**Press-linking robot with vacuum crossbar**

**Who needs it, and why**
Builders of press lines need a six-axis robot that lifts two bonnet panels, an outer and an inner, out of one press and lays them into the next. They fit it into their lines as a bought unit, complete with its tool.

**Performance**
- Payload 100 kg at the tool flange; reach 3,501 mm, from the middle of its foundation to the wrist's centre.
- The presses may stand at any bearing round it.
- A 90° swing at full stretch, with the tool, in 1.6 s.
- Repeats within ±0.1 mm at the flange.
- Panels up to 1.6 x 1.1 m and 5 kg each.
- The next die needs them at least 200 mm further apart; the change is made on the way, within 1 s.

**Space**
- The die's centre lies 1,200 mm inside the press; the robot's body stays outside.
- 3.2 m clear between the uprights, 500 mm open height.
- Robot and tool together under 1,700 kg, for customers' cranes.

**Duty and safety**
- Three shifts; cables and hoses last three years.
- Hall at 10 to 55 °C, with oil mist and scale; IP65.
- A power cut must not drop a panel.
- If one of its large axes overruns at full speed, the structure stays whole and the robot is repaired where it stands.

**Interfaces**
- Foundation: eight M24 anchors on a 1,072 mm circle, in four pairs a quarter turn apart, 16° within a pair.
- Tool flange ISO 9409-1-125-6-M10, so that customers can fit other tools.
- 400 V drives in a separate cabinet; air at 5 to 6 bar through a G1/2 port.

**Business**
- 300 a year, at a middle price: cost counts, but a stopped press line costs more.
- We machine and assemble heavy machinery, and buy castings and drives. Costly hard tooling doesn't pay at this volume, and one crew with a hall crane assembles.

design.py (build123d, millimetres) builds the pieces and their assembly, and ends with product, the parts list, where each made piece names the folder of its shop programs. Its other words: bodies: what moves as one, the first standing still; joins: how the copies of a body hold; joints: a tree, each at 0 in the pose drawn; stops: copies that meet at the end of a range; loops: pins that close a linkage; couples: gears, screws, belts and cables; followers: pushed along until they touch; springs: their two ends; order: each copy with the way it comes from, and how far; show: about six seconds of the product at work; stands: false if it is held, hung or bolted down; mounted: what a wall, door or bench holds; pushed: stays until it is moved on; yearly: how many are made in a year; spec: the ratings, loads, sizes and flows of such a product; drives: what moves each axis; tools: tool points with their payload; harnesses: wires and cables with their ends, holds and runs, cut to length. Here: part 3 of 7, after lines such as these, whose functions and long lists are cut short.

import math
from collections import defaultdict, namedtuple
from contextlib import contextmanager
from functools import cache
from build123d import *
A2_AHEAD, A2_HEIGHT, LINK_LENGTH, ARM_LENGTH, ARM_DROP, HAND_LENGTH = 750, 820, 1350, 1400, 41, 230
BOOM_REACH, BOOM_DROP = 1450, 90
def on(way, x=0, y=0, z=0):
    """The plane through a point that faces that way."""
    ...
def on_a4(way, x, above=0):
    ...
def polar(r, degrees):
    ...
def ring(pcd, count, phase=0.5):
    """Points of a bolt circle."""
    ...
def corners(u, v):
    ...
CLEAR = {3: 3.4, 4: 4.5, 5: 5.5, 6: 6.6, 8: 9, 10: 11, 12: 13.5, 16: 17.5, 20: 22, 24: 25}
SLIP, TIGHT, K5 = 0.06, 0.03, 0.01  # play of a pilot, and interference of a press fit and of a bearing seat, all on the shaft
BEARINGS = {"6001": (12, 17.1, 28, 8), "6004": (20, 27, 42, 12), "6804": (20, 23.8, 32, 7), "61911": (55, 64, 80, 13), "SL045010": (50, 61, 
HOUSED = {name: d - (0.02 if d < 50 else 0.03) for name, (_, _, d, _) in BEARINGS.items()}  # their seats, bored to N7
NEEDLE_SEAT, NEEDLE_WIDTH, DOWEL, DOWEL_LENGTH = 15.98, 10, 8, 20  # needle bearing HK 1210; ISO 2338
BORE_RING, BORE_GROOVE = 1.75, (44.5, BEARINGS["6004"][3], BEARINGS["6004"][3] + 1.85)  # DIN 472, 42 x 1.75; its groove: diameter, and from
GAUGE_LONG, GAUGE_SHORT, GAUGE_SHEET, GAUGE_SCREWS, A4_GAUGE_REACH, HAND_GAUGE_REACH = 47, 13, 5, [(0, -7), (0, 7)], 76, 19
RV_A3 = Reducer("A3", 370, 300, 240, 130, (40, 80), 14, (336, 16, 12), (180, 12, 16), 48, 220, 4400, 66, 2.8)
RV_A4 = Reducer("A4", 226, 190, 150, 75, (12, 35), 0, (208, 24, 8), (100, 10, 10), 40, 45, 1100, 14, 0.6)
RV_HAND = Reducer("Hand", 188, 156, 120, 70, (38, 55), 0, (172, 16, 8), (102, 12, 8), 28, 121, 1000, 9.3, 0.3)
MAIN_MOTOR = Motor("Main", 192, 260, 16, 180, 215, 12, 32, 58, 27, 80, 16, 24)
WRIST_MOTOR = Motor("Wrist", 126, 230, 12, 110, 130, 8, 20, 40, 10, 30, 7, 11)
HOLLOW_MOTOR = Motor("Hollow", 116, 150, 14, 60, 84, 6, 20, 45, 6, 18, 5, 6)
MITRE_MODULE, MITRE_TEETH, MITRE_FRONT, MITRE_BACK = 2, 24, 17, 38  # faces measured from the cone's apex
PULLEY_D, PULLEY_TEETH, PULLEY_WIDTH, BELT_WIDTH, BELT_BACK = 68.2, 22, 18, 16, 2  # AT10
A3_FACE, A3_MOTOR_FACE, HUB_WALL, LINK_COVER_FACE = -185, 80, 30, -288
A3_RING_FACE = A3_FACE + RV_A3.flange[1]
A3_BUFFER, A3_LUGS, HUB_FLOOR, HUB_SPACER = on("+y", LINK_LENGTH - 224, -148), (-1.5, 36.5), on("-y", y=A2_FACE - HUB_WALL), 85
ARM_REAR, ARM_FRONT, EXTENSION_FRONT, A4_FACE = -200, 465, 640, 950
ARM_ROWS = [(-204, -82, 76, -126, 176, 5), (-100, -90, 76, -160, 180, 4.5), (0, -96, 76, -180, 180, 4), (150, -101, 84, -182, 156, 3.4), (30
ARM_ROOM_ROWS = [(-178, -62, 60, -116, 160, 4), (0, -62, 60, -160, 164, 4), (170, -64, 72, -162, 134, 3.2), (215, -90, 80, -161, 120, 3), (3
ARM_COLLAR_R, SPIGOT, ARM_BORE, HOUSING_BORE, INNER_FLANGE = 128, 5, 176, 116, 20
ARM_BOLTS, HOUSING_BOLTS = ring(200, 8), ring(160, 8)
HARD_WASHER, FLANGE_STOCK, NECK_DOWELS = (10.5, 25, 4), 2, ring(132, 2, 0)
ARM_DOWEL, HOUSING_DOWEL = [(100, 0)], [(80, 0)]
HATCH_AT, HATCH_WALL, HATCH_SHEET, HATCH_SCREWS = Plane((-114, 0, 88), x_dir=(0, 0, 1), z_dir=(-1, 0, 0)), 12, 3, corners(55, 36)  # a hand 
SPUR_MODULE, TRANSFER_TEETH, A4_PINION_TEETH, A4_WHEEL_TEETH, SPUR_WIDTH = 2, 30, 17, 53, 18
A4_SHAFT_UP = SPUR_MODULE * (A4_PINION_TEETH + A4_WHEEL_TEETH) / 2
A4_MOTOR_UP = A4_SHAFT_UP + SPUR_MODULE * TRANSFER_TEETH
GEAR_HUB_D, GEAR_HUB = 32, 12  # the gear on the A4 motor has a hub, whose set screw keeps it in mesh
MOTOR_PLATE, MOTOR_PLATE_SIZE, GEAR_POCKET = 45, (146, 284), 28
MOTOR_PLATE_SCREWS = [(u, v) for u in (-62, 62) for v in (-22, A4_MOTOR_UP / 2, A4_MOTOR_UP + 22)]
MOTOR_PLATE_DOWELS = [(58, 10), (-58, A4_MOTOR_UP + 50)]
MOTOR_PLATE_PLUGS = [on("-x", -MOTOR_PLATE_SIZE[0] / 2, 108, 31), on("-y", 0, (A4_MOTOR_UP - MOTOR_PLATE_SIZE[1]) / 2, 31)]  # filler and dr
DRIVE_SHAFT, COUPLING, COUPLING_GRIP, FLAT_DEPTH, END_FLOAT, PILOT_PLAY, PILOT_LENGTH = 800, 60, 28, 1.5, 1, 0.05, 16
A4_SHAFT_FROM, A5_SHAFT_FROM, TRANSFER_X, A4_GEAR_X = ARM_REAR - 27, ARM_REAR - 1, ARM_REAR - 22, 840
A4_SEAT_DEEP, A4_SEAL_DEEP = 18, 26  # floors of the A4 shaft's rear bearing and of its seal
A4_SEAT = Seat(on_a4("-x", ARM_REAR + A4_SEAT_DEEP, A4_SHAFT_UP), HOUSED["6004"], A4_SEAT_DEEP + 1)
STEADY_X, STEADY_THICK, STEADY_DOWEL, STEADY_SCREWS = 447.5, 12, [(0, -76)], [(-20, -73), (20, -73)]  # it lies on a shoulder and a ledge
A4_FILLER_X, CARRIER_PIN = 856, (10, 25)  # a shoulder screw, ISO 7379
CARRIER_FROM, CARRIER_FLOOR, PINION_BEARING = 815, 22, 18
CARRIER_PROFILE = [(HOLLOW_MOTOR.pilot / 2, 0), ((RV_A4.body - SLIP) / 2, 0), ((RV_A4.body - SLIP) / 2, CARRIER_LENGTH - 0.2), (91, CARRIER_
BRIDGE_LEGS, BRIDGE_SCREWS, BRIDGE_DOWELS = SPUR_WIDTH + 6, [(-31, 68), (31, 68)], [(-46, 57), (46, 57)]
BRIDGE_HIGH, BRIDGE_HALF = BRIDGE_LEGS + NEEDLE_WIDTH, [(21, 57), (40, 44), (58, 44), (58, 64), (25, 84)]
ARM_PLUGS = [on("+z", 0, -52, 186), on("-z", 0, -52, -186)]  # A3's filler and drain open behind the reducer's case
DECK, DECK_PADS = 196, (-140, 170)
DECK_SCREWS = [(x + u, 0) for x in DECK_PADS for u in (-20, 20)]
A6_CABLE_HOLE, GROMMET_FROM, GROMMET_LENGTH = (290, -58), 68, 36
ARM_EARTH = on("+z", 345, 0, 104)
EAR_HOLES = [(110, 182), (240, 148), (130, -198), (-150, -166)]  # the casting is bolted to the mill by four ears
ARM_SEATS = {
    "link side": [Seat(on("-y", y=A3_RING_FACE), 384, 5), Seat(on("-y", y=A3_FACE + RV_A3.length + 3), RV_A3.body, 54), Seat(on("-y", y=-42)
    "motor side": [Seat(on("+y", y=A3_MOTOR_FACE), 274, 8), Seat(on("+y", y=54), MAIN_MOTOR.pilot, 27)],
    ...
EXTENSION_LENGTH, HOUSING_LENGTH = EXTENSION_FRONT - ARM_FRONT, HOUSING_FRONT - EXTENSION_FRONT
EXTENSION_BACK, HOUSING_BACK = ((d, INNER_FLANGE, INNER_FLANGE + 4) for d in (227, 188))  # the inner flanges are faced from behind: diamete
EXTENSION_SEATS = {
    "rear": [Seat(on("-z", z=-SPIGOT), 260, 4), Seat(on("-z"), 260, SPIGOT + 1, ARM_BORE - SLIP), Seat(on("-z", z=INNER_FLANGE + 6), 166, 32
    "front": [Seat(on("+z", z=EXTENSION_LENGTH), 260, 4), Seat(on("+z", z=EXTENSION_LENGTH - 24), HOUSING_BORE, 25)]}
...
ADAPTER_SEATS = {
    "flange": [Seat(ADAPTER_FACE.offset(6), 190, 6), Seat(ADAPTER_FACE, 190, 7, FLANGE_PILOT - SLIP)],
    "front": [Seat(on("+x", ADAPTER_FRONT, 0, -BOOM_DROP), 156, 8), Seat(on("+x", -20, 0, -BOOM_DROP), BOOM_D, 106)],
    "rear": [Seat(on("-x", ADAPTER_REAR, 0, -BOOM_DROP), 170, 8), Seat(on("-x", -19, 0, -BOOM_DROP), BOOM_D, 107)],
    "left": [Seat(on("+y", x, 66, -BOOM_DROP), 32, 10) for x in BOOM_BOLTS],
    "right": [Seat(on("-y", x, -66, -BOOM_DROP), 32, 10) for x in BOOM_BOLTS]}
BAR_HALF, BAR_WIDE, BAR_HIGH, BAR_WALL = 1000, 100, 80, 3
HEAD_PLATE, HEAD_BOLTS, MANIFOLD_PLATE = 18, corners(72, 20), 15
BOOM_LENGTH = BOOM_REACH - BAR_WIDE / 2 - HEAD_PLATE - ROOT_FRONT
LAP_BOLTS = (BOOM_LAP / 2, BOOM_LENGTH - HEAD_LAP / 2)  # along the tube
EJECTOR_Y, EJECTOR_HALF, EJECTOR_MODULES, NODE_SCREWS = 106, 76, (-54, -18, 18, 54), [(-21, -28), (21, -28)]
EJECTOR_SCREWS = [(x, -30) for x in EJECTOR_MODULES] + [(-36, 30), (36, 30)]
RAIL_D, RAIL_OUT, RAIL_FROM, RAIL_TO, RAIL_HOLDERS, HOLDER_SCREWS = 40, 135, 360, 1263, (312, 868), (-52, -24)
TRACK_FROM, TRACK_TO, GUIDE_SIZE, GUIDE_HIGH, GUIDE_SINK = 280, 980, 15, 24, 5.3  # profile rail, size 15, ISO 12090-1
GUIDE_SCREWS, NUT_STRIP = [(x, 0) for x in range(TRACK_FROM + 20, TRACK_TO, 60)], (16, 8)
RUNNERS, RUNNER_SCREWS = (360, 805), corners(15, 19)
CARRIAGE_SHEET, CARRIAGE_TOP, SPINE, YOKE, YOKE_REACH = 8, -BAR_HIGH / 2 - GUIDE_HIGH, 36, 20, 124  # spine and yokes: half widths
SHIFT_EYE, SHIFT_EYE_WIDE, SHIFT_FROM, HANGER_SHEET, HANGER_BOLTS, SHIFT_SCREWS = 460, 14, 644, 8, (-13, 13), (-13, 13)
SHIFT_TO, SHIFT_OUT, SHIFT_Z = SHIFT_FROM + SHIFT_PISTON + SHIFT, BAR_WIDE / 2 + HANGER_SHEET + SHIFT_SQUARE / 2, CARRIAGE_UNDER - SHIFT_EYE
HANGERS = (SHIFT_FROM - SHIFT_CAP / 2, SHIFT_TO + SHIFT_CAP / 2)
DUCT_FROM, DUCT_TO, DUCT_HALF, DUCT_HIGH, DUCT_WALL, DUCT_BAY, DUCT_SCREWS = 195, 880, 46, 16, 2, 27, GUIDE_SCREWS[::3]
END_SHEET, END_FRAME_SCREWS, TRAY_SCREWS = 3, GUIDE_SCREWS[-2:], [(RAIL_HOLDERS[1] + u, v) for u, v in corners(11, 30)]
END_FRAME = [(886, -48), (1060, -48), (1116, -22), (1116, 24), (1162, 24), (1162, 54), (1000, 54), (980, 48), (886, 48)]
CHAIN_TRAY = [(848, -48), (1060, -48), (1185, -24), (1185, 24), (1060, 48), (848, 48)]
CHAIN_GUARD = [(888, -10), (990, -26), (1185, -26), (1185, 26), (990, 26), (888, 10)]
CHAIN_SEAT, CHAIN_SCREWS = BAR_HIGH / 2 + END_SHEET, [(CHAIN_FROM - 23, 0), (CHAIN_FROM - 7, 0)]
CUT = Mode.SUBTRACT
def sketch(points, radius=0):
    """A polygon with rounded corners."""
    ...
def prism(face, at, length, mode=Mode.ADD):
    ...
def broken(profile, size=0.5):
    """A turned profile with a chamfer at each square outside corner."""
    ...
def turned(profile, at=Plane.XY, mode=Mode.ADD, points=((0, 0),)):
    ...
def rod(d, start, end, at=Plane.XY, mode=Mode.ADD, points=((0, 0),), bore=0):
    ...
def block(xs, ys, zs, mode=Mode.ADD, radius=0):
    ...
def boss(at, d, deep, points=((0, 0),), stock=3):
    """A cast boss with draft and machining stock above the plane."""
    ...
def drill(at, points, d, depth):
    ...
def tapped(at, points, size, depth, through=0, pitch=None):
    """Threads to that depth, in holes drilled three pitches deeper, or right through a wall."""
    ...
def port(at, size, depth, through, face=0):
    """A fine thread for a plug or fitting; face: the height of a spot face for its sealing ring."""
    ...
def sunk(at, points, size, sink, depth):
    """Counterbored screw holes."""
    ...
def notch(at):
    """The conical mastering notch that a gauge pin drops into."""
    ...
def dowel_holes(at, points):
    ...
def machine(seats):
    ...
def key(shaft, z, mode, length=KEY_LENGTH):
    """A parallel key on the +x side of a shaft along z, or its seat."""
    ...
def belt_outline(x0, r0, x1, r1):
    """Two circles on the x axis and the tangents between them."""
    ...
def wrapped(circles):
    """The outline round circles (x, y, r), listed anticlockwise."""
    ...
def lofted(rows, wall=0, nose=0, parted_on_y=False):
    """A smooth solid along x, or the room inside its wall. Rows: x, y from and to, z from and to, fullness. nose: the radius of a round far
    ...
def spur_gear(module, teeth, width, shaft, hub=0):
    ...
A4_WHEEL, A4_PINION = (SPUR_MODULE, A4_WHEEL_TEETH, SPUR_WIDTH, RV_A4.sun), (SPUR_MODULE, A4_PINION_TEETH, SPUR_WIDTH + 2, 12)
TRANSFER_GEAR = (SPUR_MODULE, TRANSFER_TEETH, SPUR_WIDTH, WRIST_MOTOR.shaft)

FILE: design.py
# ================================================================ forearm
@cache
def forearm_skin():
    with BuildPart() as skin:
        add(lofted(ARM_ROWS, parted_on_y=True))
        turned([(0, 392), (120, 392), (ARM_COLLAR_R, 402), (ARM_COLLAR_R, ARM_FRONT + 2), (0, ARM_FRONT + 6)], on_a4("+x", 0))
        turned([(0, 0), (191, 0), (186, 108), (0, 108)], on("-y"))
        turned([(0, 0), (191, 0), (170, 30), (140, 60), (132, 84), (0, 84)], on("+y"))
        boss(on("+z", z=DECK), 32, 58, DECK_SCREWS)
        boss(ARM_EARTH, 24, 16)
        for x, z in EAR_HOLES:
            prism(Rot(0, 0, math.copysign(90, z)) * belt_outline(-22, 15, 0, 10), on("-y", x, 5, z), 10)
        first, last = ([polar(r, a + side * turn) for r, turn in ((174, 0), (242, 0), (242, 11), (212, 13))] for a, side in zip(A3_LUGS, (1, -1)))
        extrude(on("-y", y=-24) * sketch(first + last[::-1], 6), amount=122, taper=1.5)  # both stop lugs, with a web between them
        turned([(0, 108), (196, 108), (198, 150), (0, 150)], on("-y"), CUT)
    return skin.part


@cache
def forearm_room():
    with BuildPart() as room:
        add(lofted(ARM_ROOM_ROWS, parted_on_y=True))
        turned([(0, 32), (152, 32), (162, 42), (162, 80), (0, 80)], on("-y"), CUT)
        turned([(0, 20), (23, 20), (23, 55), (143, 55), (147, 59), (146, 200), (0, 200)], on("-y"))
        turned([(0, 420), (ARM_BORE / 2 - 3, 420), (ARM_BORE / 2 - 3, 520), (0, 524)], on_a4("+x", 0))
        prism(sketch([(-30, -63), (30, -63), (50, -125), (-50, -125)], 6), on_a4("+x", STEADY_X - 19), 22, CUT)  # the steady plate's ledge
        turned([(0, 0), (32, 0), (26, A4_SEAL_DEEP + 3), (0, A4_SEAL_DEEP + 3)], on_a4("+x", ARM_REAR, A4_SHAFT_UP), CUT)  # a boss for the A4 shaft's seal
        turned([(0, 40), (87, 40), (85, 180), (0, 180)], on("+y"))
    return room.part


def make_forearm():
    with BuildPart() as part:
        add(forearm_skin())
        add(forearm_room(), mode=CUT)
        machine(ARM_SEATS)
        rod(*BORE_GROOVE, A4_SEAT.at, CUT)
        tapped(on("-y", y=A3_RING_FACE), ring(*RV_A3.ring[:2]), 12, 27)
        tapped(on("+y", y=A3_MOTOR_FACE), ring(MAIN_MOTOR.pcd, 4), 12, 24)
        tapped(on_a4("+x", ARM_FRONT), ARM_BOLTS, 10, 24, 30)
        dowel_holes(on_a4("+x", ARM_FRONT), ARM_DOWEL)
        dowel_holes(on_a4("+x", STEADY_X), STEADY_DOWEL)
        tapped(on_a4("+x", STEADY_X), STEADY_SCREWS, 6, 15, 20)
        tapped(on_a4("-x", ARM_REAR), [(u, -v) for u, v in MOTOR_PLATE_SCREWS], 8, 17)
        tapped(on("+z", z=DECK), DECK_SCREWS, 10, 23)
        tapped(ARM_EARTH, [(0, 0)], 8, 16)
        drill(on("-y", y=-5), EAR_HOLES, CLEAR[5], 10)
        drill(BAND_PIN, [(0, 0)], 8, 52)
        dowel_holes(on_a4("-x", ARM_REAR), [(u, -v) for u, v in MOTOR_PLATE_DOWELS])
        for at in ARM_PLUGS:
            rod(32, 0, 8, at, CUT)
            port(at, 16, 16, 62)
    return part.part


EXTENSION_SKIN = [(0, -8), (126, -8), (122.5, EXTENSION_LENGTH + 3), (0, EXTENSION_LENGTH + 3)]
EXTENSION_ROOM = [(0, -48), (78, -48), (80, -8), (80, INNER_FLANGE + FLANGE_STOCK), (112, INNER_FLANGE + FLANGE_STOCK), (115, INNER_FLANGE + 5), (109, EXTENSION_LENGTH - 22), (55, EXTENSION_LENGTH - 22), (53, EXTENSION_LENGTH + 40), (0, EXTENSION_LENGTH + 40)]
HOUSING_SKIN = [(0, -8), (122, -8), (116, HOUSING_LENGTH + 3), (0, HOUSING_LENGTH + 3)]
HOUSING_ROOM = [(0, -48), (48, -48), (50, -8), (50, INNER_FLANGE + FLANGE_STOCK), (106, INNER_FLANGE + FLANGE_STOCK), (110, INNER_FLANGE + 6), (108, 135), (90, 162), (90, 178), (92, 180), (92, HOUSING_LENGTH + 3), (90, HOUSING_LENGTH + 40), (0, HOUSING_LENGTH + 40)]


def extension_room():
    with BuildPart() as room:
        turned(EXTENSION_ROOM)
        prism(sketch(corners(100, 70)), HATCH_AT.offset(-HATCH_WALL), 20, CUT)
        rod(HARD_WASHER[1] + 3, INNER_FLANGE + FLANGE_STOCK, INNER_FLANGE + 8, points=ARM_BOLTS)
    return room.part


def hatch_outlines():
    """Of the flat, and of the opening."""
    return sketch(corners(66, 64), 10), sketch(corners(52, 32), 20)


def make_hatch_cover():
    with BuildPart() as part:
        prism(sketch(corners(64, 45), 9), Plane.XY, HATCH_SHEET)
        drill(on("+z", z=HATCH_SHEET), HATCH_SCREWS, CLEAR[5], HATCH_SHEET)
    return part.part


def make_arm_extension():
    flat, opening = hatch_outlines()
    front = on("+z", z=EXTENSION_LENGTH)
    with BuildPart() as part:
        turned(EXTENSION_SKIN)
        add(extension_room(), mode=CUT)
        prism(flat, HATCH_AT, 14, CUT)
        prism(opening, HATCH_AT.offset(-HATCH_WALL), HATCH_WALL, CUT)
        drill(HATCH_AT, HATCH_SCREWS, 5, HATCH_WALL)
        machine(EXTENSION_SEATS)
        rod(*EXTENSION_BACK, mode=CUT)
        dowel_holes(on("-z"), ARM_DOWEL)
        dowel_holes(front, HOUSING_DOWEL)
        drill(on("-z"), ARM_BOLTS, CLEAR[10], INNER_FLANGE)
        drill(front, ARM_BOLTS, 18, 23)  # the rear screws and their driver pass here
        drill(front, HOUSING_BOLTS, 10, 23)
        drill(front, [(0, A4_SHAFT_UP)], 15, 23)
    return part.part


HOUSING_DRAIN, DRAIN_FLAT, DRAIN_SCREW = Plane((118, 0, 70), x_dir=(0, 0, 1), z_dir=(1, 0, 0)), (100, 44), [(-34, 0)]  # of the dry motor room


def drain_flat():
    with BuildSketch() as outline:
        SlotOverall(*DRAIN_FLAT)
    return outline.sketch


def side_and_bottom(r, z):
    """Of the wrist housing and the motor carrier."""
    return [on("-x", -r, 0, z), on("-y", 0, -r, z)]

A4_PLUGS = side_and_bottom(114, A4_FILLER_X - EXTENSION_FRONT)  # with the arm level, the A4 gears are filled up to the first and drained by the second
CARRIER_SCREWS = side_and_bottom(115.5, CARRIER_FROM + CARRIER_FLOOR / 2 - EXTENSION_FRONT)  # the first draws the motor carrier against its bore, the second clocks it


def make_wrist_housing():
    with BuildPart() as part:
        turned(HOUSING_SKIN)
        turned(HOUSING_ROOM, mode=CUT)
        machine(HOUSING_SEATS)
        drill(on("-z"), HOUSING_BOLTS, CLEAR[10], INNER_FLANGE)
        drill(on("+z", z=INNER_FLANGE), [(0, A4_SHAFT_UP)], 15, INNER_FLANGE)
        tapped(on("+z", z=HOUSING_LENGTH), ring(*RV_A4.ring[:2]), 8, 19)
        rod(*HOUSING_BACK, mode=CUT)
        dowel_holes(on("-z"), HOUSING_DOWEL)
        prism(drain_flat(), HOUSING_DRAIN, 6, CUT)
        port(HOUSING_DRAIN, 16, 8, 14)
        drill(HOUSING_DRAIN, DRAIN_SCREW, 6, 12)
        for at in A4_PLUGS:
            port(at, 10, 10, 21, 6)
        for at, d in zip(CARRIER_SCREWS, (CLEAR[8], CARRIER_PIN[0])):
            rod(18, 0, 6, at, CUT)
            drill(at, [(0, 0)], d, 22)
        rod(50, 0, 8, A4_GAUGE, CUT, [(11.5, 0)])
        tapped(A4_GAUGE, GAUGE_SCREWS, 5, 13)
    return part.part


def make_motor_carrier():
    """Carries the A6 motor and the A4 pinion, and closes the A4 gear room."""
    shaft = [(0, A4_SHAFT_UP)]
    with BuildPart() as part:
        turned(broken(CARRIER_PROFILE, 1))
        sunk(on("+z", z=CARRIER_FLOOR), ring(HOLLOW_MOTOR.pcd, 4), 6, 7, CARRIER_FLOOR)
        drill(on("+z", z=CARRIER_FLOOR), shaft, 23, CARRIER_FLOOR)
        rod(HOUSED["6001"], 0, PINION_BEARING, mode=CUT, points=shaft)
        for at in side_and_bottom(RV_A4.body / 2 + 1, A4_FILLER_X - CARRIER_FROM):
            drill(at, [(0, 0)], 9, 7)
        side, _ = side_and_bottom(RV_A4.body / 2, CARRIER_FLOOR / 2)
        _, bottom = side_and_bottom(-CARRIER_SCREWS[1].origin.Y - CARRIER_PIN[1], CARRIER_FLOOR / 2)
        tapped(side, [(0, 0)], 8, 17)
        rod(CARRIER_PIN[0], 0, 6, bottom, CUT)
        tapped(bottom, [(0, 0)], 8, 15)
        tapped(on("+z", z=CARRIER_FLOOR), BRIDGE_SCREWS, 6, 15)
        drill(on("+z", z=CARRIER_FLOOR), BRIDGE_DOWELS, DOWEL, CARRIER_FLOOR)
    return part.part


def make_pinion_bridge():
    """Carries the far end of the A4 pinion, so that each of its two bearings takes half of the tooth force, 800 N at most."""
    with BuildPart() as part:
        prism(sketch(BRIDGE_HALF + [(-x, y) for x, y in BRIDGE_HALF[::-1]], 7.5), Plane.XY, BRIDGE_HIGH)
        block((-22, 22), (0, 100), (0, BRIDGE_LEGS), CUT)
        drill(on("+z", z=BRIDGE_HIGH), [(0, A4_SHAFT_UP)], NEEDLE_SEAT, NEEDLE_WIDTH)
        sunk(on("+z", z=BRIDGE_HIGH), BRIDGE_SCREWS, 6, 12, BRIDGE_HIGH)
        dowel_holes(on("-z"), [(u, -v) for u, v in BRIDGE_DOWELS])
    return part.part


STEADY_PROFILE = [(0, 0), ((ARM_BORE - SLIP) / 2, 0), ((ARM_BORE - SLIP) / 2, STEADY_THICK), (0, STEADY_THICK)]
STEADY_SHAFTS = [(0, A4_SHAFT_UP), (0, 0)]


def make_steady_plate():
    """Carries both drive shafts in the forearm's mouth, which puts their whirling speed near 5,900 rpm (they run to 4,450)."""
    with BuildPart() as part:
        turned(broken(STEADY_PROFILE, 1))
        rod(HOUSED["6804"], 0, BEARINGS["6804"][3], mode=CUT, points=STEADY_SHAFTS)
        rod(25, 0, STEADY_THICK, mode=CUT, points=STEADY_SHAFTS)
        rod(42, 0, STEADY_THICK, mode=CUT, points=[(A6_CABLE_HOLE[1], 0)])
        rod(DOWEL, 0, STEADY_THICK, mode=CUT, points=STEADY_DOWEL)
        rod(CLEAR[6], 0, STEADY_THICK, mode=CUT, points=STEADY_SCREWS)
    return part.part


def make_motor_plate():
    """Holds the A4 and A5 motors, and houses the A4 transfer gears in their oil."""
    wide, high = MOTOR_PLATE_SIZE
    with BuildPart() as part:
        block((-wide / 2, wide / 2), ((A4_MOTOR_UP - high) / 2, (A4_MOTOR_UP + high) / 2), (0, MOTOR_PLATE), radius=30)
        prism(Rot(0, 0, 90) * belt_outline(0, 36, A4_MOTOR_UP, 36), on("+z", z=MOTOR_PLATE - GEAR_POCKET), GEAR_POCKET, CUT)
        for y in (0, A4_MOTOR_UP):
            drill(on("-z", y=y), [(0, 0)], WRIST_MOTOR.pilot, 5)
            drill(on("-z", y=y), [(0, 0)], 68, MOTOR_PLATE)
            tapped(on("-z", y=y), ring(WRIST_MOTOR.pcd, 4), 8, 20)
        sunk(on("-z"), [(u, -v) for u, v in MOTOR_PLATE_SCREWS], 8, 10, MOTOR_PLATE)
        dowel_holes(on("+z", z=MOTOR_PLATE), MOTOR_PLATE_DOWELS)
        for at in MOTOR_PLATE_PLUGS:
            port(at, 16, 14, 44)
    return part.part


def make_transfer_gear():
    return spur_gear(*TRANSFER_GEAR)


def make_motor_gear():
    return spur_gear(*TRANSFER_GEAR, GEAR_HUB)


def make_a4_pinion():
    return spur_gear(*A4_PINION)


def make_a4_wheel():
    return spur_gear(*A4_WHEEL)


# Shafts: where each begins along the forearm, its length, and the middles of its keys.
PINION_SHAFT_FROM, INNER_SHAFT_FROM = (x + DRIVE_SHAFT + COUPLING - 2 * COUPLING_GRIP + END_FLOAT for x in (A4_SHAFT_FROM, A5_SHAFT_FROM))
HOLLOW_SHAFT_FROM = CARRIER_FROM - HOLLOW_MOTOR.shaft_length
MITRE_KEY, SHAFT_NOSE = MITRE_BACK - 10, NEEDLE_WIDTH + 3.5  # the hollow shaft's nose holds the inner shaft's needle bearing and seal
PINION_SHAFT = CARRIER_FROM + CARRIER_FLOOR + BRIDGE_HIGH + 2 - PINION_SHAFT_FROM
INNER_SHAFT = ARM_LENGTH + CROTCH + CROTCH_BEARING + 8 - INNER_SHAFT_FROM
HOLLOW_SHAFT = ARM_LENGTH + A6_APEX - MITRE_FRONT + SHAFT_NOSE - HOLLOW_SHAFT_FROM
# The A4 pinion stands between a spacer on its bearing's inner ring and a circlip (groove to DIN 471), the transfer gear between two grip rings.
PINION_FROM, PINION_SPACER = A4_GEAR_X - 1 - PINION_SHAFT_FROM, A4_GEAR_X - 1 - CARRIER_FROM - PINION_BEARING
PINION_TO = PINION_FROM + A4_PINION[2]
PINION_GROOVE = (11.5, PINION_TO, PINION_TO + 1.1)
DRIVE_SHAFT_KEYS, PINION_SHAFT_KEYS = (TRANSFER_X + SPUR_WIDTH / 2 - A4_SHAFT_FROM, DRIVE_SHAFT - 10), (A4_GEAR_X + SPUR_WIDTH / 2 - PINION_SHAFT_FROM,)
INNER_SHAFT_KEYS, HOLLOW_SHAFT_KEYS = (ARM_LENGTH + A5_APEX + MITRE_KEY - INNER_SHAFT_FROM,), (20, ARM_LENGTH + A6_APEX - MITRE_KEY - HOLLOW_SHAFT_FROM)


def shaft_profile(d, length, bore=0, plugs_in=True):
    """Ground bar with a lead-in cone at z = 0; an end that plugs in out of sight has a free pilot, on which it is turned until its flat is found."""
    r = (d + K5) / 2
    tail = [((d - PILOT_PLAY) / 2, 3), ((d - PILOT_PLAY) / 2, PILOT_LENGTH), (r, PILOT_LENGTH + 1)] if plugs_in else [(r, 3)]
    mouth = [(NEEDLE_SEAT / 2, length), (NEEDLE_SEAT / 2, length - SHAFT_NOSE), (bore / 2, length - SHAFT_NOSE)] if bore else [(0, length)]
    return [(bore / 2, 0), (d / 2 - 1.5, 0), *tail, (r, length - 1), (d / 2 - 0.5, length), *mouth]


DRIVE_PROFILE, PINION_PROFILE = shaft_profile(20, DRIVE_SHAFT, plugs_in=False), shaft_profile(12, PINION_SHAFT)
INNER_PROFILE, HOLLOW_PROFILE = shaft_profile(12, INNER_SHAFT), shaft_profile(20, HOLLOW_SHAFT, 13)


def plain_shaft(d, profile, keys, flat=False):
    with BuildPart() as part:
        turned(profile)
        for z in keys:
            key(d, z, CUT)
        if flat:
            block((d / 2 - FLAT_DEPTH, d), (-d, d), (0, COUPLING_GRIP + 2), CUT)
    return part.part


def make_drive_shaft():
    return plain_shaft(20, DRIVE_PROFILE, DRIVE_SHAFT_KEYS)


def make_pinion_shaft():
    root, start, end = PINION_GROOVE
    shaft = plain_shaft(12, PINION_PROFILE, PINION_SHAFT_KEYS, flat=True)
    with BuildPart() as part:
        add(shaft)
        rod(14, start, end, mode=CUT, bore=root)
    return part.part


def make_inner_shaft():
    return plain_shaft(12, INNER_PROFILE, INNER_SHAFT_KEYS, flat=True)


def make_hollow_shaft():
    return plain_shaft(20, HOLLOW_PROFILE, HOLLOW_SHAFT_KEYS)


# ================================================================ wrist
def belt_cover_outline():
    return wrapped([(A6_APEX, 0, 49), (A5_APEX + 20, -16, 50), (0, 0, 73), (A5_APEX + 20, 16, 50)])


def belt_pocket_outline(stock=0):
    return wrapped([(x, y, BELT_POCKET_R - stock) for x, y in ((A6_APEX, 0), (0, 0), (sum(IDLER_X.values()) / 2, 10))])


@cache
def fork_skin():
    with BuildPart() as belt_case:
        prism(belt_cover_outline(), on("-y", y=-84), BELT_FACE + 3 - 84)
        fillet(belt_case.edges().group_by(Axis.Y)[-1], 14)
    with BuildPart() as skin:
        add(lofted(FORK_ROWS, nose=68))
        add(belt_case.part)
        turned([(0, 70), (74, 70), (74, BELT_FACE + 3), (0, BELT_FACE + 3)], on("-y"))
        turned([(0, 90), (93, 90), (93, 124), (88, FORK_OUTSIDE + 3), (0, FORK_OUTSIDE + 3)], on("+y"))
        rod(16, NECK - 10, -280, on("+x", z=-RV_A4.ring[0] / 2), CUT)  # turned over each screw of the A4 ring, this flute lets it out, and the wrist comes off whole
    return skin.part


@cache
def fork_room():
    with BuildPart() as room:
        with BuildSketch() as gap:
            add(sketch([(CROTCH + CROTCH_COVER, FORK_LEFT), (200, FORK_LEFT), (200, FORK_RIGHT), (CROTCH + CROTCH_COVER, FORK_RIGHT)]))
            for y, radius in zip((FORK_LEFT, FORK_RIGHT), CROTCH_RADII):
                fillet(gap.vertices().sort_by_distance((CROTCH, y))[0], radius)
        prism(gap.sketch, on("+z", z=-150), 300)
        turned([(0, FLANGE_STOCK), (64, FLANGE_STOCK), (67, FLANGE_STOCK + 3), (60, CROTCH - NECK - NECK_WALL + 10), (0, CROTCH - NECK - NECK_WALL + 10)], NECK_FLOOR)
        rod(146, 3, 60, on("+x", CROTCH))
        add(lofted(FORK_ROOM_ROWS))
        rod(36, NECK - 50, NECK + 50, on("+x"))
        prism(belt_pocket_outline(3), on("-y", y=-CARTRIDGE_SEAT - 3), 80)
        rod(CARTRIDGE_D - 6, 50, 120, on("-y"), points=[(x, 0) for x in (0, A5_APEX, A6_APEX)])
    return room.part


def make_wrist_fork():
    with BuildPart() as part:
        add(fork_skin())
        add(fork_room(), mode=CUT)
        block((-420, 90), (-150, -BELT_FACE), (-90, 90), CUT)
        prism(belt_pocket_outline(), on("-y", y=-CARTRIDGE_SEAT), 50, CUT)
        machine(FORK_SEATS)
        rod(*BORE_GROOVE, NECK_SEAT.at, CUT)
        drill(on("-x", NECK), ring(*RV_A4.bolts[:2]), CLEAR[10], NECK_WALL)
        rod(SPOT_FACE, 0, FLANGE_STOCK, NECK_FLOOR, CUT, ring(*RV_A4.bolts[:2]))
        dowel_holes(on("-x", NECK), NECK_DOWELS)
        for at in FORK_PLUGS:
            port(at, 10, 10, 16, 6)
        for at in FORK_SCREWS:
            rod(13, 0, 6, at, CUT)
            tapped(at, [(0, 0)], 6, 15)
        prism(sketch(FORK_PAD_OUTLINE, 5.5), FORK_PAD, 6, CUT)
        for x in (0, A5_APEX, A6_APEX):
            tapped(on("-y", x, -CARTRIDGE_SEAT), CARTRIDGE_SCREWS, 5, 12)
        drill(on("-y", y=-CARTRIDGE_SEAT), [(x + IDLER_THROW, IDLER_UP) for x in IDLER_X.values()], 6, CARTRIDGE_SEAT + FORK_LEFT)
        tapped(on("-y", y=-BELT_FACE), BELT_COVER_SCREWS, 5, 12)
        dowel_holes(on("-y", y=-BELT_FACE), BELT_COVER_DOWELS)
        tapped(on("+x", CROTCH), CROTCH_SCREWS, 5, 12)
        drill(on("+y", y=FORK_OUTSIDE - CHEEK_FLANGE), CHEEK_SCREWS, 6, CHEEK - CHEEK_FLANGE)
        tapped(A5_GAUGE, GAUGE_SCREWS, 5, 13)
        notch(on("+y", EXTENSION_FRONT + A4_GAUGE.origin.Z + A4_GAUGE_REACH - ARM_LENGTH, 103.5))
    return part.part


def make_a5_hub():
    """Piloted in the fork's cheek, in line with the trunnion; it centres the A5 reducer and sets the swing housing's place along the axis."""
    top = on("+z", z=CHEEK)
    with BuildPart() as part:
        turned(broken(A5_HUB_PROFILE))
        sunk(top, ring(*RV_HAND.bolts[:2]), 8, 11, CHEEK)
        sunk(top, CHEEK_SCREWS, 6, 7, CHEEK_FLANGE)
        tapped(top, ROUND_COVER_SCREWS, 6, 15)
    return part.part


def make_crotch_cover():
    top = on("+z", z=CROTCH_COVER)
    with BuildPart() as part:
        turned(broken(CROTCH_PROFILE))
        sunk(top, CROTCH_SCREWS, 5, CROTCH_SINK, CROTCH_COVER)
        port(on("+z", *CROTCH_PLUG, CROTCH_COVER), 16, 11, CROTCH_COVER - CROTCH_BEARING)
        drill(top, A5_BUFFERS, 8, CROTCH_COVER - CROTCH_BEARING)
    return part.part


def gauge_bracket(reach):
    with BuildPart() as part:
        block((-8, reach + 9), (-14, 14), (0, GAUGE_SHEET), radius=6)
        drill(on("+z", z=GAUGE_SHEET), GAUGE_SCREWS, CLEAR[5], GAUGE_SHEET)
        drill(on("+z", z=GAUGE_SHEET), [(reach, 0)], 8, GAUGE_SHEET)
    return part.part


def make_long_gauge_bracket():
    return gauge_bracket(A4_GAUGE_REACH)


def make_gauge_bracket():
    return gauge_bracket(HAND_GAUGE_REACH)


def make_belt_cover():
    top = on("+z", z=BELT_COVER)
    with BuildPart() as part:
        prism(belt_cover_outline(), Plane.XY, BELT_COVER)
        fillet(part.edges().group_by(Axis.Z)[-1], BELT_COVER_ROUND)
        prism(belt_pocket_outline(), Plane.XY, 19, CUT)
        drill(on("-z"), [(0, 0)], HOUSED["6001"], 27)
        drill(on("-z"), [(0, 0)], 22, 29)
        sunk(top, BELT_COVER_SCREWS, 5, 7, BELT_COVER)
        dowel_holes(on("-z"), [(u, -v) for u, v in BELT_COVER_DOWELS])
        drill(top, [TENSION_PORT], TENSION_PORT_D, BELT_COVER)
        tapped(top, [(x, 0) for x in DEFLECTOR_POSTS], 8, 12)
        tapped(top, BRACKET_SCREWS, 8, 13)
    return part.part


def make_round_cover():
    with BuildPart() as part:
        turned(broken(ROUND_COVER_PROFILE))
        sunk(on("+z", z=7), ROUND_COVER_SCREWS, 6, 4, 7)
    return part.part


@cache
def swing_skin():
    with BuildPart() as skin:
        turned(SWING_BARREL, on("+y"))
        turned(SWING_NOSE, on("+x"))
        turned([(0, 110), (11, 110), (11, 138), (4, 150), (0, 150)], on("+x"), CUT, [p for k, p in enumerate(ring(218, 16, 0)) if k % 4])  # flutes between the ring's screws
        turned([(0, 14), (4, 14), (10, 26), (10, 50), (0, 50)], on("+y"), CUT, ring(200, 16, 0)[3:-2])
        boss(STAY_PAD, 36, 10)
    return skin.part


@cache
def swing_room():
    with BuildPart() as room:
        turned([(0, -140), (32, -140), (32, -40), (66, -40), (75, -30), (75, 140), (0, 140)], on("+y"))
        turned([(0, 40), (24, 40), (24, 97), (36, 97), (36, 131), (75, 131), (75, 148), (92, 148), (92, 230), (0, 230)], on("+x"))
    return room.part


def make_swing_housing():
    with BuildPart() as part:
        add(swing_skin())
        add(swing_room(), mode=CUT)
        machine(SWING_SEATS)
        tapped(on("+y", y=A5_RING_FACE), ring(*RV_HAND.ring[:2]), 8, 15)
        tapped(on("+x", A6_RING_FACE), ring(*RV_HAND.ring[:2]), 8, 15)
        tapped(on("+x", CARTRIDGE_SEAT), CARTRIDGE_SCREWS, 5, 12)
        tapped(A6_GAUGE, GAUGE_SCREWS, 5, 13, 14)
        drill(STAY_PAD, STAY_SCREWS, 8, 16)
        for at, wall in SWING_PLUGS:
            port(at, 10, 10, wall, 20)
    return part.part


def make_cartridge():
    with BuildPart() as part:
        turned(broken(CARTRIDGE_PROFILE))
        drill(on("+z", z=CARTRIDGE_TO), CARTRIDGE_SCREWS, CLEAR[5], CARTRIDGE_TO - CARTRIDGE_SEAT)
    return part.part


# Spindles of the cartridges, from the apex of their mitre gear: profile, and shaft size and middle of each key
R20, R12 = (20 + K5) / 2, (12 + K5) / 2
SPINDLE_COLLAR, SEAL_NOSE = [(R20, MITRE_BACK), (12.5, MITRE_BACK), (12.5, CARTRIDGE_FROM), (R20, CARTRIDGE_FROM)], MITRE_FRONT - 4
SPINDLE_NOSE = [(R20, MITRE_FRONT), *SPINDLE_COLLAR]
A6_PULLEY_KEY, A5_PULLEY_KEY, A6_FLAT = A6_PULLEY + 8, A5_PULLEY + 8, (A6_FACE - 42 - COUPLING_GRIP, A6_FACE - 40)
LONG_SPINDLE = [(0, MITRE_FRONT), *SPINDLE_NOSE, (R20, A5_PULLEY + PULLEY_WIDTH), (0, A5_PULLEY + PULLEY_WIDTH)], [(20, MITRE_KEY), (20, A5_PULLEY_KEY)]
SHORT_SPINDLE = [(0, MITRE_FRONT), *SPINDLE_NOSE, (R20, A6_PULLEY + PULLEY_WIDTH), (0, A6_PULLEY + PULLEY_WIDTH)], [(20, MITRE_KEY), (20, A6_PULLEY_KEY)]
HOLLOW_SPINDLE = [(6.5, SEAL_NOSE + 3.5), (NEEDLE_SEAT / 2, SEAL_NOSE + 3.5), (NEEDLE_SEAT / 2, SEAL_NOSE), (R20, SEAL_NOSE), *SPINDLE_COLLAR, (R20, A6_PULLEY + PULLEY_WIDTH), (6.5, A6_PULLEY + PULLEY_WIDTH)], SHORT_SPINDLE[1]
A6_SPINDLE = [(0, MITRE_FRONT), *SPINDLE_NOSE, (R20, 120), (R12, 120), (R12, A6_FACE - 40), (0, A6_FACE - 40)], [(20, MITRE_KEY)]
CROSS_SHAFT_FROM = 40 - FORK_RIGHT
CROSS_SHAFT, CROSS_SHAFT_KEYS = BELT_FACE + 27 - CROSS_SHAFT_FROM, (A5_PULLEY_KEY - CROSS_SHAFT_FROM,)
CROSS_PROFILE = shaft_profile(12, CROSS_SHAFT)


def spindle(profile, keys):
    with BuildPart() as part:
        turned(broken(profile))
        for shaft, z in keys:
            key(shaft, z, CUT)
    return part.part


def make_long_spindle():
    return spindle(*LONG_SPINDLE)


def make_short_spindle():
    return spindle(*SHORT_SPINDLE)


def make_hollow_spindle():
    return spindle(*HOLLOW_SPINDLE)


def make_a6_spindle():
    with BuildPart() as part:
        add(spindle(*A6_SPINDLE))
        block((6 - FLAT_DEPTH, 12), (-12, 12), A6_FLAT, CUT)
    return part.part


def make_cross_shaft():
    return plain_shaft(12, CROSS_PROFILE, CROSS_SHAFT_KEYS, flat=True)


def make_tool_flange():
    face = on("+z", z=FLANGE_LENGTH)
    with BuildPart() as part:
        turned(broken(FLANGE_PROFILE))
        sunk(face, ring(*RV_HAND.bolts[:2]), 8, 15, FLANGE_LENGTH)
        tapped(face, FLANGE_BOLTS, 10, 18)
        drill(face, [FLANGE_DOWEL], 10, 14)
        notch(on("+x", 93, 0, A6_GAUGE.origin.X + HAND_GAUGE_REACH - A6_FACE))
    return part.part


# ================================================================ dress pack
def hood_outline(inset=0, front=HOOD_FRONT):
    (x, y), r = HOOD_CENTRE, HOOD_R - inset
    with BuildSketch() as outline:
        with BuildLine():
            Polyline((x, y - r), (front, y - r), (front, y + r), (x, y + r))
            ThreePointArc((x, y + r), (x - r, y), (x, y - r))
        make_face()
    return outline.sketch


def hood_form(inset, front):
    with BuildPart() as form:
        extrude(hood_outline(inset, front), amount=HOOD_HIGH - inset, taper=HOOD_DRAFT)
        fillet(form.edges().group_by(Axis.Z)[-1], 10 - inset)
    return form.part


def hood_ear(sheet, hole):
    x, y = HOOD_EAR
    prism(sketch([(x - 14, y - 16), (x + 19, y - 28), (x + 19, y + 28), (x - 14, y + 16)]), Plane.XY, sheet)
    drill(on("+z", z=sheet), [HOOD_EAR], hole, sheet)


def make_hose_hood():
    with BuildPart() as part:
        add(hood_form(0, HOOD_FRONT + 60))
        prism(hood_outline(0, HOOD_FRONT + 60), Plane.XY, HOOD_WALL + 1)
        add(hood_form(HOOD_WALL, HOOD_FRONT + 50), mode=CUT)
        split(bisect_by=on("-x", HOOD_FRONT))
        hood_ear(HOOD_WALL, LIMITER_D + 1)
        with BuildSketch() as openings:
            add(sketch(HOOD_WINDOW, 10))
            SlotCenterPoint(sum(map(Vector, HOOD_SEAM), Vector()) / 2, HOOD_SEAM[1], SEAM_WIDE)
        prism(openings.sketch, HOOD_SIDE.offset(-12), 12, CUT)
        drill(on("+z", z=HOOD_HIGH), HOOD_POSTS, LIMITER_D + 1, HOOD_WALL)
    return part.part


def make_hose_deck():
    top = on("+z", z=DECK_SHEET)
    with BuildPart() as part:
        prism(hood_outline(), Plane.XY, DECK_SHEET)
        hood_ear(DECK_SHEET, CLEAR[8])
        x, y = DECK_HOLDERS["guide"]
        prism(belt_outline(HOOD_FRONT - 40, 60, x, 26), on("+z", y=y), DECK_SHEET)
        drill(top, DECK_SCREWS, CLEAR[10], DECK_SHEET)
        drill(top, HOOD_POSTS, CLEAR[8], DECK_SHEET)
        drill(top, DECK_HOLDERS.values(), 10, DECK_SHEET)
        drill(top, rod_block_screws(), CLEAR[6], DECK_SHEET)
        drill(top, [tuple(ARM_PLUGS[0].origin)[:2]], 40, DECK_SHEET)  # over A3's filler
    return part.part


def rod_block_screws():
    return [(x, DECK_HOLDERS["guide"][1] + COLLAR_RODS[0][0]) for u in ROD_BLOCK_SCREWS for x in (COLLAR_X - u, COLLAR_X + COLLAR_LONG + COLLAR_STROKE + u)]


def make_rod_block():
    """Holds the ends of both guide rods, and stops the collar; z runs into it from the middle between the rods."""
    foot = -holder_height(SLIDE_BORE)
    with BuildPart() as part:
        block((-12.5, 12.5), (foot, 39), (0, ROD_BLOCK))
        drill(on("-z"), [(0, v) for _, v in COLLAR_RODS], GUIDE_ROD_D + 0.1, ROD_SOCKET)
        tapped(on("-y", y=foot), [(0, z) for z in ROD_BLOCK_SCREWS], 6, 14)
    return part.part

def make_guide_rod():
    with BuildPart() as part:
        rod(GUIDE_ROD_D, 0, GUIDE_ROD)
    return part.part


def make_spring_collar():
    """A slit ring that is clamped on the conduit, with an ear that runs on the rods."""
    r = SPRING_D / 2 + 2
    with BuildPart() as part:
        with BuildSketch() as outline:
            Circle(r)
            add(sketch([(-80, -39), (0, -39), (0, 39), (-80, 39)], 10))
            add(sketch([(0, -12), (COLLAR_BOLT + 10, -12), (COLLAR_BOLT + 10, 12), (0, 12)], 2))
            fillet([v for v in outline.vertices() if abs(math.hypot(v.X, v.Y) - r) < 0.01], 3.5)
            Circle(CONDUIT / 2, mode=CUT)
            Rectangle(80, 3, align=(Align.MIN, Align.CENTER), mode=CUT)
        extrude(outline.sketch, amount=COLLAR_LONG)
        drill(on("+z", z=COLLAR_LONG), COLLAR_RODS, GUIDE_ROD_D + 0.3, COLLAR_LONG)
        drill(on("+y", COLLAR_BOLT, 12, COLLAR_LONG / 2), [(0, 0)], CLEAR[8], 24)
    return part.part


def make_return_spring():
    return tube(SPRING_D, SPRING_WIRE, SPRING_FITTED)


def make_hood_post():
    with BuildPart() as part:
        rod(20, 0, HOOD_HIGH - HOOD_WALL)
        tapped(on("-z"), [(0, 0)], 8, 18)
        tapped(on("+z", z=HOOD_HIGH - HOOD_WALL), [(0, 0)], 8, 18)
    return part.part


def band_half(wings):
    """Half of the clamp band round the forearm's collar; x runs across the arm and y away from the split."""
    with BuildSketch() as outline:
        Circle(ARM_COLLAR_R + BAND_WALL)
        add(sketch(wings))
        fillet([v for v in outline.vertices() if v.Y > 5 and abs(math.hypot(v.X, v.Y) - ARM_COLLAR_R - BAND_WALL) < 0.01], 10)
        Circle(ARM_COLLAR_R, mode=CUT)
        split(bisect_by=on("+y", y=1))
    prism(outline.sketch, on("+z", z=-BAND_WIDTH / 2), BAND_WIDTH)


def make_band_bridge():
    top = BAND_TOP + ARM_DROP
    with BuildPart() as part:
        band_half([(-158, 0), (158, 0), (240, top - 24), (240, top), (-194, top), (-194, top - 24)])
        sunk(on("+y", y=ARM_COLLAR_R + BAND_WALL), [(0, 0)], 8, 1, BAND_WALL + 1)
        tapped(on("-y", y=1), [(-BAND_SCREW_Y, 0), (BAND_SCREW_Y, 0)], 8, 20)
        tapped(on("+y", y=top), [(y, BAND_X - x) for x, y in VALVE_PLATE_SCREWS + OUTRIGGER_SCREWS], 8, 17)
    return part.part


def make_band_strap():
    with BuildPart() as part:
        band_half([(-158, 0), (158, 0), (158, 16), (-158, 16)])
        drill(on("+y", y=16), [(-BAND_SCREW_Y, 0), (BAND_SCREW_Y, 0)], CLEAR[8], 16)
    return part.part


VALVE_SCREWS, JUNCTION_SCREWS = [(-92, 0), (92, 0)], [(-52, 0), (52, 0)]
# Both clamps are turned forward, which rounds the loops across A3 to 200 of radius. The motor conduit swivels in its gland on the axis and so turns with the forearm,
# neither rolled nor twisted; the cables lie loose in it and twist 137 degrees a metre at the ends of the range
OUTRIGGER_HOLDERS, OUTRIGGER_TURNS = {"supply": (392, -208), "motors": (308, -208)}, {"supply": 90, "motors": 96}


def make_valve_plate():
    top = on("+z", z=WING_SHEET)
    with BuildPart() as part:
        prism(sketch(VALVE_PLATE, 12), Plane.XY, WING_SHEET)
        drill(top, VALVE_PLATE_SCREWS, CLEAR[8], WING_SHEET)
        drill(top, [tuple((at * Pos(*p)).position)[:2] for at, screws in ((VALVES_AT, VALVE_SCREWS), (JUNCTION_AT, JUNCTION_SCREWS)) for p in screws], 5, WING_SHEET)
    return part.part


def make_outrigger_plate():
    top = on("+z", z=WING_SHEET)
    with BuildPart() as part:
        prism(sketch(OUTRIGGER_PLATE, 8), Plane.XY, WING_SHEET)
        drill(top, OUTRIGGER_SCREWS, CLEAR[8], WING_SHEET)
        drill(top, OUTRIGGER_HOLDERS.values(), 10, WING_SHEET)
    return part.part


DEFLECTOR_BAR, DEFLECTOR_SLEEVE, DEFLECTOR_POST = (DEFLECTOR_POSTS[0] - 20, DEFLECTOR_POSTS[1] + 20), (-100, 27), 80


def make_deflector_post():
    with BuildPart() as part:
        rod(32, 0, DEFLECTOR_POST)
        drill(on("+x", 16, 0, DEFLECTOR_OUT), [(0, 0)], 20.5, 32)
        drill(on("-z"), [(0, 0)], 9.5, DEFLECTOR_POST)
    return part.part


def make_deflector_bar():
    with BuildPart() as part:
        rod(20, *DEFLECTOR_BAR, on("+x"), bore=14)
        drill(on("+z", z=10), [(x, 0) for x in DEFLECTOR_POSTS], 8.2, 20)
    return part.part


def make_deflector_sleeve():
    with BuildPart() as part:
        rod(40, *DEFLECTOR_SLEEVE, on("+x"), bore=19.9)
    return part.part


def make_hose_bracket():
    """Carries the end of the conduit on the belt cover."""
    with BuildPart() as part:
        prism(wrapped([(*WRIST_CLAMP, 24), (*BRACKET_SCREWS[1], 13), (*BRACKET_SCREWS[0], 13)]), Plane.XY, BRACKET_SHEET)
        drill(on("+z", z=BRACKET_SHEET), BRACKET_SCREWS, CLEAR[8], BRACKET_SHEET)
        drill(on("+z", z=BRACKET_SHEET), [WRIST_CLAMP], 10, BRACKET_SHEET)
    return part.part


def make_union_stay():
    """Keeps the rotary union's stator from turning; x runs from its pad toward the flange."""
    holes = [(HAND_LENGTH - STAY_PAD.origin.X - z, u) for u, z in UNION_SCREWS]
    with BuildPart() as part:
        prism(sketch([(-13, -21), (holes[0][0] + 9, -27), (holes[0][0] + 9, 27), (-13, 21)], 6), Plane.XY, STAY_SHEET)
        drill(on("+z", z=STAY_SHEET), STAY_SCREWS, CLEAR[8], STAY_SHEET)
        drill(on("+z", z=STAY_SHEET), holes, 6, STAY_SHEET)
    return part.part


def make_union_rotor():
    pilot, under = FLANGE_PILOT / 2, -UNION_WEB - 2
    with BuildPart() as part:
        turned([(0, 6), (pilot - SLIP / 2, 6), (pilot - SLIP / 2, 0), (80.5, 0), (80.5, UNION_TOP), (UNION_SEAL_R + 4, UNION_TOP), (UNION_SEAL_R + 4, UNION_TOP - 3), (UNION_SEAL_R, UNION_TOP - 3), (UNION_SEAL_R, -8),
                (UNION_R, -8), (UNION_R, under), (85, under), (85, -UNION_WEB), (pilot, -UNION_WEB), (pilot, 7 - UNION_WEB), (0, 7 - UNION_WEB)])
        prism(sketch([(14, -110), (UNION_OUTLET_FACE, -110), (UNION_OUTLET_FACE, -72), (48, -72), (14, -88)], 3), on("+z", z=-55), 55 + under)
        drill(on("+z"), ADAPTER_BOLTS, CLEAR[10], UNION_WEB)
        drill(on("+z"), [ADAPTER_DOWEL], 10, UNION_WEB)
    return part.part


def make_union_stator():
    bore, back = UNION_SEAL_R + 0.1, STAY_PAD.origin.Y - STAY_SHEET
    with BuildPart() as part:
        turned(broken([(bore, -7.9), (UNION_R, -7.9), (UNION_R, UNION_TOP), (bore + 4, UNION_TOP), (bore + 4, UNION_TOP - 3.1), (bore, UNION_TOP - 3.1)], 1))
        block((-32, 32), (-UNION_PORT_FACE, -104), (-4, UNION_TOP), radius=3)
        block((-26, 26), (back - 10, back), (UNION_TOP, 36), radius=2)
        drill(on("-y", y=back - 10), UNION_SCREWS, CLEAR[6], 10)
    return part.part


# ================================================================ tool
@cache
def adapter_skin():
    with BuildPart() as skin:
        turned([(0, ADAPTER_REAR - 5), (72, ADAPTER_REAR - 3), (76, -120), (76, -98), (71, -94), (71, -88), (76, -84), (76, -62), (69, -54), (69, 38), (76, 44), (76, 56), (71, 60), (71, 65), (76, 69), (76, 81),
                (72, ADAPTER_FRONT + 3), (0, ADAPTER_FRONT + 5)], on("+x", z=-BOOM_DROP))
        turned([(0, -12), (17, -12), (21, -8), (22, 9), (FLANGE_PILOT / 2 + 2.5, 9), (FLANGE_PILOT / 2 + 5.5, 3), (82, 3), (82, -ADAPTER_FLANGE - 2), (74, -28), (66, -40), (62, -62), (0, -62)], ADAPTER_FACE)
    return skin.part


def adapter_room():
    with BuildPart() as room:
        turned([(0, ADAPTER_REAR - 42), (47, ADAPTER_REAR - 40), (47, ADAPTER_FRONT + 40), (0, ADAPTER_FRONT + 42)], on("+x", z=-BOOM_DROP))
    return room.part


ADAPTER_BOLTS, ADAPTER_DOWEL = [(v, u) for u, v in FLANGE_BOLTS], FLANGE_DOWEL[::-1]


def make_boom_adapter():
    with BuildPart() as part:
        add(adapter_skin())
        add(adapter_room(), mode=CUT)
        machine(ADAPTER_SEATS)
        drill(ADAPTER_FACE, ADAPTER_BOLTS, CLEAR[10], ADAPTER_FLANGE)
        drill(ADAPTER_FACE.offset(-ADAPTER_FLANGE), ADAPTER_BOLTS, FLANGE_WASHER[1] + 1, 150)  # the flange screws, their washers and their driver pass here
        drill(ADAPTER_FACE, [ADAPTER_DOWEL], 10, 14)
        drill(on("+y", 0, 66, -BOOM_DROP), [(x, 0) for x in BOOM_BOLTS], CLEAR[10], 132)
        tapped(on("-x", ADAPTER_REAR, 0, -BOOM_DROP), ADAPTER_CAP_SCREWS, 8, 18)
    return part.part


def make_adapter_cap():
    with BuildPart() as part:
        rod(146, 0, ADAPTER_CAP)
        drill(on("+z", z=ADAPTER_CAP), ADAPTER_CAP_SCREWS, CLEAR[8], ADAPTER_CAP)
    return part.part


def make_boom_root():
    with BuildPart() as part:
        turned(broken(ROOT_PROFILE))
        drill(on("+x", BOOM_D / 2), [(0, z) for z in BOOM_BOLTS], CLEAR[10], BOOM_D)
        drill(on("-y", y=-BOOM_D / 2), [(y, x) for x, y in ADAPTER_BOLTS], CLEAR[10], BOOM_D)  # a key reaches the flange screws here, so the tool comes off whole
        drill(on("+y", 0, BOOM_D / 2, ROOT_FRONT + LAP_BOLTS[0]), [(0, 0)], CLEAR[8], BOOM_D)
    return part.part


def tube(d, wall, length):
    with BuildPart() as part:
        rod(d, 0, length, bore=d - 2 * wall)
    return part.part


def lap_faces(way):
    """The spot faces on that side of the boom's tube."""
    return [on(way, z=z).offset(BOOM_D / 2 - LAP_SINK) for z in LAP_BOLTS]


def make_boom_tube():
    with BuildPart() as part:
        rod(BOOM_D, 0, BOOM_LENGTH, bore=BOOM_D - 2 * BOOM_WALL)
        for at in lap_faces("+y") + lap_faces("-y"):
            rod(LAP_SPOT, 0, 2 * LAP_SINK, at, CUT)
            drill(at, [(0, 0)], CLEAR[8], BOOM_WALL)
    return part.part


def make_boom_head():
    with BuildPart() as part:
        prism(sketch([(88, 36), (30, 52), (-30, 52), (-88, 36), (-88, -36), (-30, -52), (30, -52), (88, -36)], 10), Plane.XY, HEAD_PLATE)
        rod(BOOM_D - 2 * BOOM_WALL - GLUE, HEAD_PLATE, HEAD_PLATE + HEAD_LAP, bore=78)
        drill(on("+y", 0, BOOM_D / 2, HEAD_PLATE + HEAD_LAP / 2), [(0, 0)], CLEAR[8], BOOM_D)
        drill(on("+z", z=HEAD_PLATE), HEAD_BOLTS, CLEAR[8], HEAD_PLATE)
    return part.part


BAR_BOLTS = HEAD_BOLTS + [(s * y, z) for s in (1, -1) for y in HANGERS for z in HANGER_BOLTS]


def make_crossbar():
    with BuildPart() as part:
        prism(sketch(corners(BAR_WIDE / 2, BAR_HIGH / 2), BAR_WALL + 1), on("+y", y=-BAR_HALF), 2 * BAR_HALF)
        prism(sketch(corners(BAR_WIDE / 2 - BAR_WALL, BAR_HIGH / 2 - BAR_WALL), 1), on("+y", y=-BAR_HALF), 2 * BAR_HALF, CUT)
        drill(on("+x", BAR_WIDE / 2), BAR_BOLTS, 12.2, BAR_WIDE)
        for way, points in (("+z", DUCT_SCREWS + END_FRAME_SCREWS), ("-z", GUIDE_SCREWS)):
            drill(on(way).offset(BAR_HIGH / 2), [(0, s * y) for s in (1, -1) for y, _ in points], CLEAR[4], BAR_WALL)
    return part.part


def make_crush_sleeve():
    return tube(12, 1.5, BAR_WIDE)


def make_nut_strip():
    """Lies inside the crossbar, and takes the screws of a guide rail or of a duct."""
    wide, thick = NUT_STRIP
    with BuildPart() as part:
        block((TRACK_FROM, TRACK_TO), (-wide / 2, wide / 2), (0, thick))
        drill(on("+z", z=thick), GUIDE_SCREWS, 4, thick)
    return part.part


def make_hose_duct():
    """A twin channel that is screwed down over the two vacuum hoses on their way to the chain."""
    half = [(8, DUCT_WALL), (8, DUCT_HIGH), (DUCT_HALF, DUCT_HIGH), (DUCT_HALF, 0), (DUCT_HALF - DUCT_WALL, 0), (DUCT_HALF - DUCT_WALL, DUCT_HIGH - DUCT_WALL), (8 + DUCT_WALL, DUCT_HIGH - DUCT_WALL), (8 + DUCT_WALL, 0)]
    with BuildPart() as part:
        prism(sketch(half + [(-u, v) for u, v in half[::-1]], 0.8), on("+x", DUCT_FROM), DUCT_TO - DUCT_FROM)
        drill(on("+z", z=DUCT_WALL), DUCT_SCREWS, CLEAR[4], DUCT_WALL)
    return part.part


def make_ejector_plate():
    top = on("+z", z=MANIFOLD_PLATE)
    with BuildPart() as part:
        block((-184, 184), (-38, 38), (0, MANIFOLD_PLATE), radius=6)
        drill(top, HEAD_BOLTS, 8, MANIFOLD_PLATE)
        drill(top, [(s * EJECTOR_Y + u, v) for s in (1, -1) for u, v in EJECTOR_SCREWS] + NODE_SCREWS, 5, MANIFOLD_PLATE)
    return part.part


def lattice(start, end, across, count, sheet=END_SHEET, web=12):
    """A row of slanted windows between two lines along x."""
    lean = abs(across[1] - across[0])
    step = (end - start - lean + web) / count
    for x in (start + k * step for k in range(count)):
        prism(sketch([(x, across[0]), (x + step - web, across[0]), (x + step - web + lean, across[1]), (x + lean, across[1])], 3), Plane.XY, sheet, CUT)


def make_end_frame():
    """A lattice tongue on the crossbar's end, on which the chain's fixed run lies."""
    with BuildPart() as part:
        prism(sketch(END_FRAME, 4), Plane.XY, END_SHEET)
        lattice(1002, 1112, (8, 44), 2)
        lattice(1002, 1076, (-38, -8), 1)
        lattice(1112, 1154, (32, 46), 1)
        drill(on("+z", z=END_SHEET), END_FRAME_SCREWS + CHAIN_SCREWS, CLEAR[4], END_SHEET)
    return part.part


def make_chain_tray():
    """Goes with the carriage, and carries the chain's moving run."""
    with BuildPart() as part:
        prism(sketch(CHAIN_TRAY, 6), Plane.XY, END_SHEET)
        for side in (1, -1):
            lattice(896, 1085, (39 * side, 8 * side), 3)
        lattice(1085, 1172, (-16, 16), 2)
        drill(on("+z", z=END_SHEET), CHAIN_SCREWS, CLEAR[4], END_SHEET)
        drill(on("+z", z=END_SHEET), TRAY_SCREWS, CLEAR[5], END_SHEET)
    return part.part


def make_chain_guard():
    """Keeps the chain from whipping up."""
    with BuildPart() as part:
        prism(sketch(CHAIN_GUARD, 6), Plane.XY, END_SHEET)
        lattice(1040, 1176, (-17, 17), 3)
        drill(on("+z", z=END_SHEET), END_FRAME_SCREWS + CHAIN_SCREWS, CLEAR[4], END_SHEET)
    return part.part


CARRIAGE_SCREWS = [(x + u, v) for x in RUNNERS for u, v in RUNNER_SCREWS]
YOKE_SCREWS = [(x, side * (RAIL_OUT + u)) for x in RAIL_HOLDERS for side in (1, -1) for u in HOLDER_SCREWS]


def make_carriage():
    """A spine under the two runners, a yoke at each end for the rail holders, and a lug for the cylinder's rod."""
    (inner, outer), top = RAIL_HOLDERS, on("+z", z=CARRIAGE_SHEET)
    half = [(inner - YOKE, YOKE_REACH), (inner + YOKE, YOKE_REACH), (inner + 2 * YOKE, SPINE), (outer - YOKE, SPINE), (outer - YOKE, YOKE_REACH), (outer + YOKE, YOKE_REACH)]
    lug = [(SHIFT_EYE - 50, SPINE), (SHIFT_EYE - 16, SHIFT_OUT + 14), (SHIFT_EYE + 16, SHIFT_OUT + 14), (SHIFT_EYE + 24, SPINE)]
    with BuildPart() as part:
        prism(sketch([(x, -y) for x, y in half] + (half[:3] + lug + half[3:])[::-1], 8), Plane.XY, CARRIAGE_SHEET)
        lattice(RUNNERS[0] + 35, RUNNERS[1] - 35, (14 - SPINE, SPINE - 14), 4, CARRIAGE_SHEET, 18)
        drill(top, CARRIAGE_SCREWS, 5.8, CARRIAGE_SHEET)
        drill(top, YOKE_SCREWS, CLEAR[8], CARRIAGE_SHEET)
        drill(top, TRAY_SCREWS, 5, CARRIAGE_SHEET)
        drill(top, [(SHIFT_EYE, SHIFT_OUT)], 8, CARRIAGE_SHEET)
    return part.part
